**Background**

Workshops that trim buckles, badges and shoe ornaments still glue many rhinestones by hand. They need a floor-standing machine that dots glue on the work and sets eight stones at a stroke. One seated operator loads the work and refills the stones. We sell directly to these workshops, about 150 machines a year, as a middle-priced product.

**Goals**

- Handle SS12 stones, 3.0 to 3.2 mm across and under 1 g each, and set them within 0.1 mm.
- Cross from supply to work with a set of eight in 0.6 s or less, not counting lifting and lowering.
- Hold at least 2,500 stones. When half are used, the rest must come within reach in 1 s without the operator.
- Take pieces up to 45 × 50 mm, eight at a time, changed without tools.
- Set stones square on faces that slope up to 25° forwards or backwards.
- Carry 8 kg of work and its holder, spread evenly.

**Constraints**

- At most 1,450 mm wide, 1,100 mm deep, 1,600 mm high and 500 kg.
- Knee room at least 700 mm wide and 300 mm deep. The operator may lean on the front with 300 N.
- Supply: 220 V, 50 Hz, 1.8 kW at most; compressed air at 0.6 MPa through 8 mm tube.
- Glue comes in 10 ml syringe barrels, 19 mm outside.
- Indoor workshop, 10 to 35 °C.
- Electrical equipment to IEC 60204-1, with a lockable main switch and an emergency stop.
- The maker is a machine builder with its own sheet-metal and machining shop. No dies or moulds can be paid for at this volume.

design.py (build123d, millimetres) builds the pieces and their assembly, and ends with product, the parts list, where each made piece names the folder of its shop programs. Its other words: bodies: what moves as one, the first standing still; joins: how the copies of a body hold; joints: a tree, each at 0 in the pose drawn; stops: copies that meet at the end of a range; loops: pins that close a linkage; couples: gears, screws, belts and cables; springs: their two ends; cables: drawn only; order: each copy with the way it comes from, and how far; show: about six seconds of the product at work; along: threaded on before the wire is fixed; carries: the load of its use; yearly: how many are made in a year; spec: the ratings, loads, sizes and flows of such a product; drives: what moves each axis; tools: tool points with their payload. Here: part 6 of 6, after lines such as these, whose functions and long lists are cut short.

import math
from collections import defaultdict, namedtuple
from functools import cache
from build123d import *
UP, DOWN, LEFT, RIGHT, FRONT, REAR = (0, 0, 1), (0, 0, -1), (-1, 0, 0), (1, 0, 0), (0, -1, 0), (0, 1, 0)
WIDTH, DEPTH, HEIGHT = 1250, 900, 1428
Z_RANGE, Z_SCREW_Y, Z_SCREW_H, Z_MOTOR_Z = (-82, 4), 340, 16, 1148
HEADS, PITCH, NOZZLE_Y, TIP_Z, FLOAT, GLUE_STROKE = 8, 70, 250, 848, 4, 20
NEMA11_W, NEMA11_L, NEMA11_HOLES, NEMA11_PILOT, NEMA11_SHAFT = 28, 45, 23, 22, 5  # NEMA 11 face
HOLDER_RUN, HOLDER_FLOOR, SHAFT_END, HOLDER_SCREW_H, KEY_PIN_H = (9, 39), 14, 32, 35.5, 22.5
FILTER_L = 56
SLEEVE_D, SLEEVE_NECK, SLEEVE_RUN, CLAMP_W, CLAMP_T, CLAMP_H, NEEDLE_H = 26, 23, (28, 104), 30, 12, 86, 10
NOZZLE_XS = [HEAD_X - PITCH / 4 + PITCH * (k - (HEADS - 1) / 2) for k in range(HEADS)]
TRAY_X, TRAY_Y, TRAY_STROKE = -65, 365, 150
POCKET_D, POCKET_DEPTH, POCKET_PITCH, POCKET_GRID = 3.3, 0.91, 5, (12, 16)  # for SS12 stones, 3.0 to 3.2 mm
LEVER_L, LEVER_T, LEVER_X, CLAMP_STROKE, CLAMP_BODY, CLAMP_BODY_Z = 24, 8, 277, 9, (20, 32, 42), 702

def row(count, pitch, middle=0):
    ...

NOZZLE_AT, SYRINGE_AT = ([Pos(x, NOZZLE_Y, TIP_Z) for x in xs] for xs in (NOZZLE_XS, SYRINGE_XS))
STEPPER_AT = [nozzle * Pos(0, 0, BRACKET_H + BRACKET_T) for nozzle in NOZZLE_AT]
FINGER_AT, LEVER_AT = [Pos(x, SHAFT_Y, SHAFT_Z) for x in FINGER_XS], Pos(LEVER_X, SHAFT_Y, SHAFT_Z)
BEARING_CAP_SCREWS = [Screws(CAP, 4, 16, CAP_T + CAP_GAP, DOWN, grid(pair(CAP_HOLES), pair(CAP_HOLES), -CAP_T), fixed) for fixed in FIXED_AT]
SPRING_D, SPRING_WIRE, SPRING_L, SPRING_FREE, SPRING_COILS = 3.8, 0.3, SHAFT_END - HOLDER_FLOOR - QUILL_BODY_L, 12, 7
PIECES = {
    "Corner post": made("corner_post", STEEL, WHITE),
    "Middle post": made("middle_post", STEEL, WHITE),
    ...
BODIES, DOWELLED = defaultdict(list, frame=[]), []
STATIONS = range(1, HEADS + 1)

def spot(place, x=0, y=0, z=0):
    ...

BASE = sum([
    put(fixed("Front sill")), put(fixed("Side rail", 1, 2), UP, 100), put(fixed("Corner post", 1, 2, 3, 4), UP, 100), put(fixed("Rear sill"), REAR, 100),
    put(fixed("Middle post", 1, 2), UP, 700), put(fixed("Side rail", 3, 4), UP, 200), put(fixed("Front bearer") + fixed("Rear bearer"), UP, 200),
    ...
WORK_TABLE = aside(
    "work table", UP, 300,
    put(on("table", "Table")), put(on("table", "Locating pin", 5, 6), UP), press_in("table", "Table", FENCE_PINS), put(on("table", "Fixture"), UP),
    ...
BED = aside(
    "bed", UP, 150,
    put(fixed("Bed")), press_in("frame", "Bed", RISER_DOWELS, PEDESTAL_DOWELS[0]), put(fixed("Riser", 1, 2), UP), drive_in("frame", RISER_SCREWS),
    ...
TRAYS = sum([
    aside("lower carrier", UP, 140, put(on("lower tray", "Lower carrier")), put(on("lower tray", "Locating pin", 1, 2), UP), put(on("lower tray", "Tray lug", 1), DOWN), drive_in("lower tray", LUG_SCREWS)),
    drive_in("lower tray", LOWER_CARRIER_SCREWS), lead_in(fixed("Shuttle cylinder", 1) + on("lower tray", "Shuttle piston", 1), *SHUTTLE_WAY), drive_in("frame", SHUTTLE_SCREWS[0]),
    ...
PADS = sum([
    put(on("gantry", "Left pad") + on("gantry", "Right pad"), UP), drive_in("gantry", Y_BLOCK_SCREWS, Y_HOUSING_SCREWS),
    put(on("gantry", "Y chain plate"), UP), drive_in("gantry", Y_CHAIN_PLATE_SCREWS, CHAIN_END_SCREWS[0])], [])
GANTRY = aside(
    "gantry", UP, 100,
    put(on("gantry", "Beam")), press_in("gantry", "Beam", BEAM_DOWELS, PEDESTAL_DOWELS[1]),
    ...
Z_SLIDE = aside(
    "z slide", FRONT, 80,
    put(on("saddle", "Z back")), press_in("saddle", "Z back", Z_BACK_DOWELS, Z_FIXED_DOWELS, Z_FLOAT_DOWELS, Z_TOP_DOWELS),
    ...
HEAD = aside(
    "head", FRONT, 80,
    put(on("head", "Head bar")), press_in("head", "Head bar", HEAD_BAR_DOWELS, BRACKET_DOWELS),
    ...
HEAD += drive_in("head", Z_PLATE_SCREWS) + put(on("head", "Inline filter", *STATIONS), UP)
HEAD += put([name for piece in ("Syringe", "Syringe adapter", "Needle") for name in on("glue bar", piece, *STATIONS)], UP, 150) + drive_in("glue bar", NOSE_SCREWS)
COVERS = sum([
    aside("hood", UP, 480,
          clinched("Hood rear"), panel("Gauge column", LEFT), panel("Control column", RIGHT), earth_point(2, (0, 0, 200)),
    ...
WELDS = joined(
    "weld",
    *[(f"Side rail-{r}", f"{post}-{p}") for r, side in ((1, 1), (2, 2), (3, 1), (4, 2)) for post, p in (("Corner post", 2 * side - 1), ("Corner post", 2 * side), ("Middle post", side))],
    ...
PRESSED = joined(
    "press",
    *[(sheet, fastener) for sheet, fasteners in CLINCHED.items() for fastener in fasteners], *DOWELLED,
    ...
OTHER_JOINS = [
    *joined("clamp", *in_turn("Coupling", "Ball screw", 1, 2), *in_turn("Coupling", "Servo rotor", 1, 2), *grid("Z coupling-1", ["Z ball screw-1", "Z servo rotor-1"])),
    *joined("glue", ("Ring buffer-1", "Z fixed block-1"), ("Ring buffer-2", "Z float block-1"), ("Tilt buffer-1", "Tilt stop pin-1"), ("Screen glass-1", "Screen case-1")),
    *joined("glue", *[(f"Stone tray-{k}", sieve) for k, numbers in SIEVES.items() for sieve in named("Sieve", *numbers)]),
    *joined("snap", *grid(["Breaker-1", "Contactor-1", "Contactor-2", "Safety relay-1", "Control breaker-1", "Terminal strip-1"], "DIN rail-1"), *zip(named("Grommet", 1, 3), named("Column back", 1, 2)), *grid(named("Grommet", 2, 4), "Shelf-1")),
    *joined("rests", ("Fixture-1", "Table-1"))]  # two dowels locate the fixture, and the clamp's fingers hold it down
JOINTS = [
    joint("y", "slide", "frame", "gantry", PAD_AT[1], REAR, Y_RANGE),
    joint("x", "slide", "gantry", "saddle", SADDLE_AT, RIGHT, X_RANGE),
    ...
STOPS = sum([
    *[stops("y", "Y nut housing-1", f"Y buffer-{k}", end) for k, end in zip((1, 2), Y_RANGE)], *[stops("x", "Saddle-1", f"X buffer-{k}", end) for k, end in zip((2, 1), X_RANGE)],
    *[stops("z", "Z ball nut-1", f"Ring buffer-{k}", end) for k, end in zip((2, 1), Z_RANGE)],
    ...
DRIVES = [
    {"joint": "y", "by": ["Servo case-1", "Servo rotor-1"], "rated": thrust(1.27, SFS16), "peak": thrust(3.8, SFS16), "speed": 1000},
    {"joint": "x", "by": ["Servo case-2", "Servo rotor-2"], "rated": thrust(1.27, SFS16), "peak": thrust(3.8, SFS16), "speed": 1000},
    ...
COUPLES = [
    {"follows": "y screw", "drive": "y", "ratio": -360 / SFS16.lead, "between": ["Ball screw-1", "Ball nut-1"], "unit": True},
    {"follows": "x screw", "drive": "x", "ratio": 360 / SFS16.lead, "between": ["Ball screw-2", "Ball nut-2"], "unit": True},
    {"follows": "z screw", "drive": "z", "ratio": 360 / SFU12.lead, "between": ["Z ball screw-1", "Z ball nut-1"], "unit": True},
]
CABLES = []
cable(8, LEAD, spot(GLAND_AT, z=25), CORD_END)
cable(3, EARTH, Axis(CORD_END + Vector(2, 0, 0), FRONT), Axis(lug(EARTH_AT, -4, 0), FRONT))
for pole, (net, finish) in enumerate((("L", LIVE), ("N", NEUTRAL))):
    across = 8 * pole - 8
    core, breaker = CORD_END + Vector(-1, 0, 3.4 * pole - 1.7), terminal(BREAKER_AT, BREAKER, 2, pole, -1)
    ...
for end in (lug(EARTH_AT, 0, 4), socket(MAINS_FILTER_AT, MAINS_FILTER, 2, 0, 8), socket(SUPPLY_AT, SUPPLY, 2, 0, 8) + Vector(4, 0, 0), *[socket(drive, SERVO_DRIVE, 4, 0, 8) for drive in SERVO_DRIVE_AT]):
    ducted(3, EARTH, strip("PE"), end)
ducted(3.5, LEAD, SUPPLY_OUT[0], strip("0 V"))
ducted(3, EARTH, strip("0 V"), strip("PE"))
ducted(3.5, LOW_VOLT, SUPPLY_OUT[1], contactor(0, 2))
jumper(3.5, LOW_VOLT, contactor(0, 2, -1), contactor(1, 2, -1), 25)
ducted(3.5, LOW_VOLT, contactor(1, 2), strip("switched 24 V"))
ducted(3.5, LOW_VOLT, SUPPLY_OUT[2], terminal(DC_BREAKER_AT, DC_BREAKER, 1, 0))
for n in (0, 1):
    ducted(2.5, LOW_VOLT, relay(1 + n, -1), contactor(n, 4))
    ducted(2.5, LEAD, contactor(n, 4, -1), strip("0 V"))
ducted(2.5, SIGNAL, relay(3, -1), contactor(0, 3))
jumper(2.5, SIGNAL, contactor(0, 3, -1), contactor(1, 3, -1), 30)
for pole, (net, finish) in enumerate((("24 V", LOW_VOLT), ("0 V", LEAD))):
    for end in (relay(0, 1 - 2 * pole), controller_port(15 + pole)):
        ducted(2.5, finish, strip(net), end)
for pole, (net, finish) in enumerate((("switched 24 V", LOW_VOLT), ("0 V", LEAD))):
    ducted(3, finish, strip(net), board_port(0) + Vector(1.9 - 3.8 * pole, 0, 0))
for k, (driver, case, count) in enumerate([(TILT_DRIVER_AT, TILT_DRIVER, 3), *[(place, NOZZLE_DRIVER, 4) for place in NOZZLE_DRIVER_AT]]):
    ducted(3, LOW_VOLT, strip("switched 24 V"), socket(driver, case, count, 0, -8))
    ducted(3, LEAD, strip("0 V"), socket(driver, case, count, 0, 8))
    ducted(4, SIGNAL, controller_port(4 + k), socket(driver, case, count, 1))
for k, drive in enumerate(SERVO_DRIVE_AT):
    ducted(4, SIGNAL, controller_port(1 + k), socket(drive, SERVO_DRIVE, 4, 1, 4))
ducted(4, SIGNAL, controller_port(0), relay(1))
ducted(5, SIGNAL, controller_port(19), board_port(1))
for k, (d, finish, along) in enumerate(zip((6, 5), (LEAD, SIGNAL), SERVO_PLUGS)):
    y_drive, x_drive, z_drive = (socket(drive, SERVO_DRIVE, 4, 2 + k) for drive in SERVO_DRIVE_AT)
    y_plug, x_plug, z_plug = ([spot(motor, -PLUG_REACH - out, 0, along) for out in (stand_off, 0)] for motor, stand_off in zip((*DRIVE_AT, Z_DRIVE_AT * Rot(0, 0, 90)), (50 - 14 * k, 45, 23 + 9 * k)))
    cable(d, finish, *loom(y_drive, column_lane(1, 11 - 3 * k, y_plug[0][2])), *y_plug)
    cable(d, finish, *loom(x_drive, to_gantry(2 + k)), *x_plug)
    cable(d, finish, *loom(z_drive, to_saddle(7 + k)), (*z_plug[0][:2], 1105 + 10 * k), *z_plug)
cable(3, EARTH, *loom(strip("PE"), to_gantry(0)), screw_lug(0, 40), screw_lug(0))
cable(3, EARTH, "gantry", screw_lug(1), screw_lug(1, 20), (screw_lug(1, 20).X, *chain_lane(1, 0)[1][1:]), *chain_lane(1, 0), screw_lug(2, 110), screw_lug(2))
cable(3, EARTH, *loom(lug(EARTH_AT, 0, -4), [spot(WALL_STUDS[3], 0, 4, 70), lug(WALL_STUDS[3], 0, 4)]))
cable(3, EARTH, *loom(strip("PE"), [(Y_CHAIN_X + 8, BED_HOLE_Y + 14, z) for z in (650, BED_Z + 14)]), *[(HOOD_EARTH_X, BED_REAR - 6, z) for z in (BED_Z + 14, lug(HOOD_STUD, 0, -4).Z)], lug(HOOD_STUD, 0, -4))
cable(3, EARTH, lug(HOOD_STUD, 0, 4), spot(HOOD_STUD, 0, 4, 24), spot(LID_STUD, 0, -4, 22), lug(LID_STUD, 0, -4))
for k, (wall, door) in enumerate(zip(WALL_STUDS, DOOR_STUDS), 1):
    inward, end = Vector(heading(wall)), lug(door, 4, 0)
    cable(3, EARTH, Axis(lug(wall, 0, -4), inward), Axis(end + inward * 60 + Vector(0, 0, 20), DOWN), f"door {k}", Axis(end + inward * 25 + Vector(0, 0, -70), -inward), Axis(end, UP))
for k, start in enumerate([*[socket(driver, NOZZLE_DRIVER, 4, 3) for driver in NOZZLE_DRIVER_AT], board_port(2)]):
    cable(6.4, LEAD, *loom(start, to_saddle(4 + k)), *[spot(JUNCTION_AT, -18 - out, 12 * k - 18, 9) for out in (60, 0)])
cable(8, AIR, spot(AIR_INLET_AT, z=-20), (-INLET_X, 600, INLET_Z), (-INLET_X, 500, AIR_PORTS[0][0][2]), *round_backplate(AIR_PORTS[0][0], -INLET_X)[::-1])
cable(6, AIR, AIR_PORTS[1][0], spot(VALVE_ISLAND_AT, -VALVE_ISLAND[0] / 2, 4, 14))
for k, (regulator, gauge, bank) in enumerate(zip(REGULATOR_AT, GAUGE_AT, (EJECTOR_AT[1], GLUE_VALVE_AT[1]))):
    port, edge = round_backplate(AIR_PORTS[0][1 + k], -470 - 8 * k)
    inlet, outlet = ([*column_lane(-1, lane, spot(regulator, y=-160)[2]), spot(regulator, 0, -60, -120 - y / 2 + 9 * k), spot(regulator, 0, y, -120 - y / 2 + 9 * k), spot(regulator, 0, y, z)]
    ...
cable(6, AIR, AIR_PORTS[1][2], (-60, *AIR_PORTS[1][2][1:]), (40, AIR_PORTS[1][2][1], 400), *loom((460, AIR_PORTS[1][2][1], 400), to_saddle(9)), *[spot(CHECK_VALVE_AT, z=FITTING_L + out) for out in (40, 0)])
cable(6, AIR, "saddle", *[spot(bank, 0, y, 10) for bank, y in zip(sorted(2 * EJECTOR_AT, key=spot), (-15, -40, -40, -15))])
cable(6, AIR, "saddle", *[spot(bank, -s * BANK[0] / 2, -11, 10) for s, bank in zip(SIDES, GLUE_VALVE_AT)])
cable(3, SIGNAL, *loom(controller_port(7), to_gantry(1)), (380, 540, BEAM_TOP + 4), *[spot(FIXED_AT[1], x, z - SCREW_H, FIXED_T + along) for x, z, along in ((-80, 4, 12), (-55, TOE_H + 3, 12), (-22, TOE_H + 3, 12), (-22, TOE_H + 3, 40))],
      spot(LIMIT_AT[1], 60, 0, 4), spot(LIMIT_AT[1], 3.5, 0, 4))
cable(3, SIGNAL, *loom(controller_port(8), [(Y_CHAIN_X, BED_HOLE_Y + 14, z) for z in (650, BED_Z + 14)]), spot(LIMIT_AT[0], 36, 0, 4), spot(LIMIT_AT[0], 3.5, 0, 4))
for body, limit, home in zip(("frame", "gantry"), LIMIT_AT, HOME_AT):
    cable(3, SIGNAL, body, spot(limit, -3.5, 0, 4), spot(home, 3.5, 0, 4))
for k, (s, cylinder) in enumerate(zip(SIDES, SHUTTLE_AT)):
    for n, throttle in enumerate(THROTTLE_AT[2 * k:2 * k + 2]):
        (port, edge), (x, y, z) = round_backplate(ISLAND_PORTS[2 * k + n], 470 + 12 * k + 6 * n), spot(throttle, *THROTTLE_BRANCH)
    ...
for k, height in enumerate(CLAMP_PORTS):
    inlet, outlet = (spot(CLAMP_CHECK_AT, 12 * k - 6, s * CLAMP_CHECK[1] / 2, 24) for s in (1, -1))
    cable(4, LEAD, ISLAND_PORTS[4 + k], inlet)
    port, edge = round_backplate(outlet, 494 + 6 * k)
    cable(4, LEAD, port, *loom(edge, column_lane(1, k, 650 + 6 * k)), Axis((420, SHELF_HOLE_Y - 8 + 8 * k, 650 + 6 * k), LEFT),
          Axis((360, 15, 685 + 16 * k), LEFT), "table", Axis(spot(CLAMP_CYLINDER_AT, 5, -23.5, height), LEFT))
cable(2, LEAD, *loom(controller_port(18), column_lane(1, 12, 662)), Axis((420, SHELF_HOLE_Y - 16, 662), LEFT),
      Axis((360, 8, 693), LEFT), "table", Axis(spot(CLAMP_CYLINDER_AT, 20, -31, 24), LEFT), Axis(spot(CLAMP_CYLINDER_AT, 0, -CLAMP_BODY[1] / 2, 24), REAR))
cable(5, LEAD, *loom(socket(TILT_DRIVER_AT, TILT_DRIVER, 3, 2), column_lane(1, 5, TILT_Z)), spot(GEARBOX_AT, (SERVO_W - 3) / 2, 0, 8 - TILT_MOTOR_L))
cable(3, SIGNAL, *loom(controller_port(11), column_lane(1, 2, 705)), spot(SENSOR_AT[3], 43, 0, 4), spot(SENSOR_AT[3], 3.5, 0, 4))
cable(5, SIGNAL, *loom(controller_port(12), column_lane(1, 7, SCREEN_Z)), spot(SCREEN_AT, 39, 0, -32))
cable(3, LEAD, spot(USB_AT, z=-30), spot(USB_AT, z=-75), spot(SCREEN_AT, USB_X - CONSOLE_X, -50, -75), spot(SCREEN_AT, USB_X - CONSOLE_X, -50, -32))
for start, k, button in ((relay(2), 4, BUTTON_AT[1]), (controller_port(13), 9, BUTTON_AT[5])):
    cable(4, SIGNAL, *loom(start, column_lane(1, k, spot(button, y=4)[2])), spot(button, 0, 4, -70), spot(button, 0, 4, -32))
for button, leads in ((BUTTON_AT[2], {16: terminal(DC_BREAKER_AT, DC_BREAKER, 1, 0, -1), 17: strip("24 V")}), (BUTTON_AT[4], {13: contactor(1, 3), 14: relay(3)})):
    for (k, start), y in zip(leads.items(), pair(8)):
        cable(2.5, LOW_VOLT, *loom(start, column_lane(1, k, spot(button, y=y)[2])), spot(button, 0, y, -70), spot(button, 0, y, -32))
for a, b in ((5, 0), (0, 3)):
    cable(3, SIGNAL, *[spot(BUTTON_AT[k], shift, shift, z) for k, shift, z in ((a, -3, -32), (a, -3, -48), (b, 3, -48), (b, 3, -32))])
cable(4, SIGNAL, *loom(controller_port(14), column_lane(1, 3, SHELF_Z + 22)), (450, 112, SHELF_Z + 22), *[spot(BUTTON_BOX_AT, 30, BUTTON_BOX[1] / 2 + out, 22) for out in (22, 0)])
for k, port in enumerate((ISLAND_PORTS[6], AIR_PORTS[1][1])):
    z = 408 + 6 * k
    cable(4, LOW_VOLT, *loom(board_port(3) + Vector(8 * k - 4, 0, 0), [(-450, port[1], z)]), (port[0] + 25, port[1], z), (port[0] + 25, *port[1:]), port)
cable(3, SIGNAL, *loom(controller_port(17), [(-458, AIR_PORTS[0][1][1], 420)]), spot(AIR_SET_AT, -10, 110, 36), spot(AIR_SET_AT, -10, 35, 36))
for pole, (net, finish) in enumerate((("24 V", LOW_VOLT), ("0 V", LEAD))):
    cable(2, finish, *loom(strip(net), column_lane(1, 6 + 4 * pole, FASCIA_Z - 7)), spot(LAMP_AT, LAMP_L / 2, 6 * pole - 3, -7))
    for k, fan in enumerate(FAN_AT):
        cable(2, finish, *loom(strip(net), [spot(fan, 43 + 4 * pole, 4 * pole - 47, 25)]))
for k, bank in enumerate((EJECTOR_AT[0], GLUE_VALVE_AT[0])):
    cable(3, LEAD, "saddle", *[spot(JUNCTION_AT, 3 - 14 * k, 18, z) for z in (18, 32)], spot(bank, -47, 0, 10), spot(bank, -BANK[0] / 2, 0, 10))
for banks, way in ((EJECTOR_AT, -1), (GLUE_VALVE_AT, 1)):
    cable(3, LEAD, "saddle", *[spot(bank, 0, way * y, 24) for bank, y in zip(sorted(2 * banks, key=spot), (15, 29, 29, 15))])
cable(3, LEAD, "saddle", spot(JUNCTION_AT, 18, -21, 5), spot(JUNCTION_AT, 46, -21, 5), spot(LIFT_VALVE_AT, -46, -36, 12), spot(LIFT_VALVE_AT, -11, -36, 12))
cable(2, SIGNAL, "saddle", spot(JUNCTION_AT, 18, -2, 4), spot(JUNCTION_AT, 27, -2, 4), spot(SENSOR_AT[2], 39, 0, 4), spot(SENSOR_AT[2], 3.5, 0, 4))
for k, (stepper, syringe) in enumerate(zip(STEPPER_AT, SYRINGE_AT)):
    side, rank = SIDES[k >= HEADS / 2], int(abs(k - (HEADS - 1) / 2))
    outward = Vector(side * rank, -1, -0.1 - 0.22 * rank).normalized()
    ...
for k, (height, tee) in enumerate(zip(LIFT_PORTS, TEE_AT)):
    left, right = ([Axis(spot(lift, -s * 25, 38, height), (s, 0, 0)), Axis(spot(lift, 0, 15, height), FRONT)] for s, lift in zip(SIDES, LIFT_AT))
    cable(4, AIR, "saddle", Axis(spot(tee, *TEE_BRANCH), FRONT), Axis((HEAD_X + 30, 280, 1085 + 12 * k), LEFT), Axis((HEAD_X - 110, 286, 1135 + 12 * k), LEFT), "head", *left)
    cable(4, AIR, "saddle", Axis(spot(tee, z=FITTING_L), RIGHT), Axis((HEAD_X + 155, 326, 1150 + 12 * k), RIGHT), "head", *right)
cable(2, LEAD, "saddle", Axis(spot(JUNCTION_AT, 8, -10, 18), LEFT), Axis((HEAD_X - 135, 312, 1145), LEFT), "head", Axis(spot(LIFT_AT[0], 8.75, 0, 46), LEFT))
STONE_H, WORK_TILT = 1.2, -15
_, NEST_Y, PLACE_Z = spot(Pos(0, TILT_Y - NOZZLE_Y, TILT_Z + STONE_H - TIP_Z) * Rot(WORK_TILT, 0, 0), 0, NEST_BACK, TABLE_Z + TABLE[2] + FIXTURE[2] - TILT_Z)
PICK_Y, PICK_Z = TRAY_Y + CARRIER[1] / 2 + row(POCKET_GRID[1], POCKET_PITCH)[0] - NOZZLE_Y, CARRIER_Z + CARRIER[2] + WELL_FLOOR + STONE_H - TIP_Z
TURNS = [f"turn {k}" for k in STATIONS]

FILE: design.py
SHOW = [
    {"light": True, "seconds": 0.2},
    {"move": {"x": -PITCH / 2, "y": NEST_Y, "tilt": WORK_TILT, "glue lift": GLUE_STROKE}, "seconds": 0.5},
    {"move": {"z": PLACE_Z + GLUE_STROKE - NEEDLE_H - 1}, "seconds": 0.4},
    {"move": {"z": 0, "glue lift": 0}, "seconds": 0.4},
    {"move": {"x": row(POCKET_GRID[0], POCKET_PITCH, TRAY_X)[0] - sum(NOZZLE_XS) / HEADS, "y": PICK_Y}, "seconds": 0.7},
    {"move": {"z": PICK_Z}, "seconds": 0.4},
    {"move": {"z": 0}, "seconds": 0.4},
    {"move": {"x": 0, "y": NEST_Y, **dict.fromkeys(TURNS, 180)}, "seconds": 0.7},
    {"move": {"z": PLACE_Z}, "seconds": 0.4},
    {"move": {"z": Z_RANGE[1]}, "seconds": 0.5},
    {"move": {"x": 90, "y": 240, "lower tray": TRAY_STROKE, "upper tray": TRAY_STROKE, "tilt": 25, **dict.fromkeys(TURNS, 0)}, "seconds": 1.2},
    {"move": {"unclamp": CLAMP_STROKE}, "seconds": 0.3},
    {"move": dict.fromkeys(("x", "y", "z", "lower tray", "upper tray", "tilt", "unclamp"), 0), "seconds": 1.2},
]

product = {
    "name": "Eight-head rhinestone placing machine",
    "yearly": 150,
    "pieces": PIECES,
    "bodies": dict(BODIES),
    "joins": WELDS + PRESSED + OTHER_JOINS,
    "joints": JOINTS,
    "stops": STOPS,
    "loops": [{"between": ["clamp", "clamp piston"], "type": "slot", "at": spot(LEVER_AT, 0, -LEVER_L), "axis": RIGHT, "along": REAR}],
    "couples": COUPLES,
    "drives": DRIVES,
    "tools": [{"on": f"Quill-{k}", "at": spot(NOZZLE_AT[k - 1]), "payload_kg": 0.001} for k in STATIONS],
    "springs": [{"copy": f"Quill spring-{k}", "from": [f"quill {k}", spot(nozzle, z=SHAFT_END - SPRING_L)], "to": [f"nozzle {k}", spot(nozzle, z=SHAFT_END)]} for k, nozzle in enumerate(NOZZLE_AT, 1)],
    # Rails and what hangs on them:
    #   220 V 50 Hz, 10 A: gland, isolator, breaker, mains filter, then the 24 V supply and, through two poles of both contactors in series, the three servo drives.
    #   Earth: the cord's core goes to the backplate's stud, and from there to filter, supply, drives, 0 V, cabinet, doors, hood, lid, gantry and Z slide.
    #   Servo drives 1, 2, 3 (2.8 A, 9 A peak): Y, X and Z motors, each by a power and an encoder cable; drive 3 also lifts the Z brake (24 V, 0.3 A) through the power cable.
    #   24 V, 14.6 A, through the third pole of both contactors: tilt driver (3 A, and 0.3 A for the brake in the motor's cable), two nozzle drivers
    #     (8 x 0.7 A, one trunk each to the junction box, one lead to each stepper), valve board (1.9 A, fused at 3 A).
    #   24 V through the 4 A control breaker and the power button: controller (0.4 A), screen, lamp and two fans (0.9 A), safety relay and contactor coils (0.6 A), Z brake.
    #   Valve board, worked by four NPN outputs of the controller through optocouplers: eight suction, eight blow-off and eight glue valves and the lift valve
    #     by the head's signal trunk; both coils of the two tray valves and of the clamp valve, and the dump valve, by leads in the base.
    #   Controller inputs: the X, Y and tilt home sensors, the X and Y limit sensors, the reed switches of trays and clamp, the pressure switch, the safety relay,
    #     three panel buttons and the shelf's buttons; the Z home sensor and the lift's reed switches come back by the signal trunk and across the valve board.
    #   The stop button opens both channels of the safety relay, and each drops a contactor. Motors and valves go dead whatever the controller does:
    #     both brakes close, the glue valves shut, the needles lift and the dump valve vents the air; the clamp's check valve keeps the work held.
    #   The reset button lies in series with both contactors' mirror contacts, so a welded contactor bars the restart.
    # A multicore cable is drawn to one of its terminals, and plugs, lugs, ties and most push-in fittings are left out
    "cables": CABLES,
    # Cables are drawn in as each group goes on, the bed is shimmed level on its bearers, and the feet's lock nuts are run up on site
    "order": BASE + BED + TRAYS + PADS + GANTRY + Z_SLIDE + HEAD + COVERS,
    "show": SHOW,
    "carries": [{"on": ["Fixture-1"], "newtons": 100}],
    "spec": {"size": [WIDTH, 1000, HEIGHT], "grams": 450000,
             "volts": 220, "watts": 1800,
             "flows": [{"of": "air", "bar": 0.8, "in": spot(NOZZLE_AT[0], z=1), "out": spot(STEPPER_AT[0], z=NEMA11_L + FILTER_L - 1), "bore": 1.2}]},  # the 0.8 bar is a vacuum
}
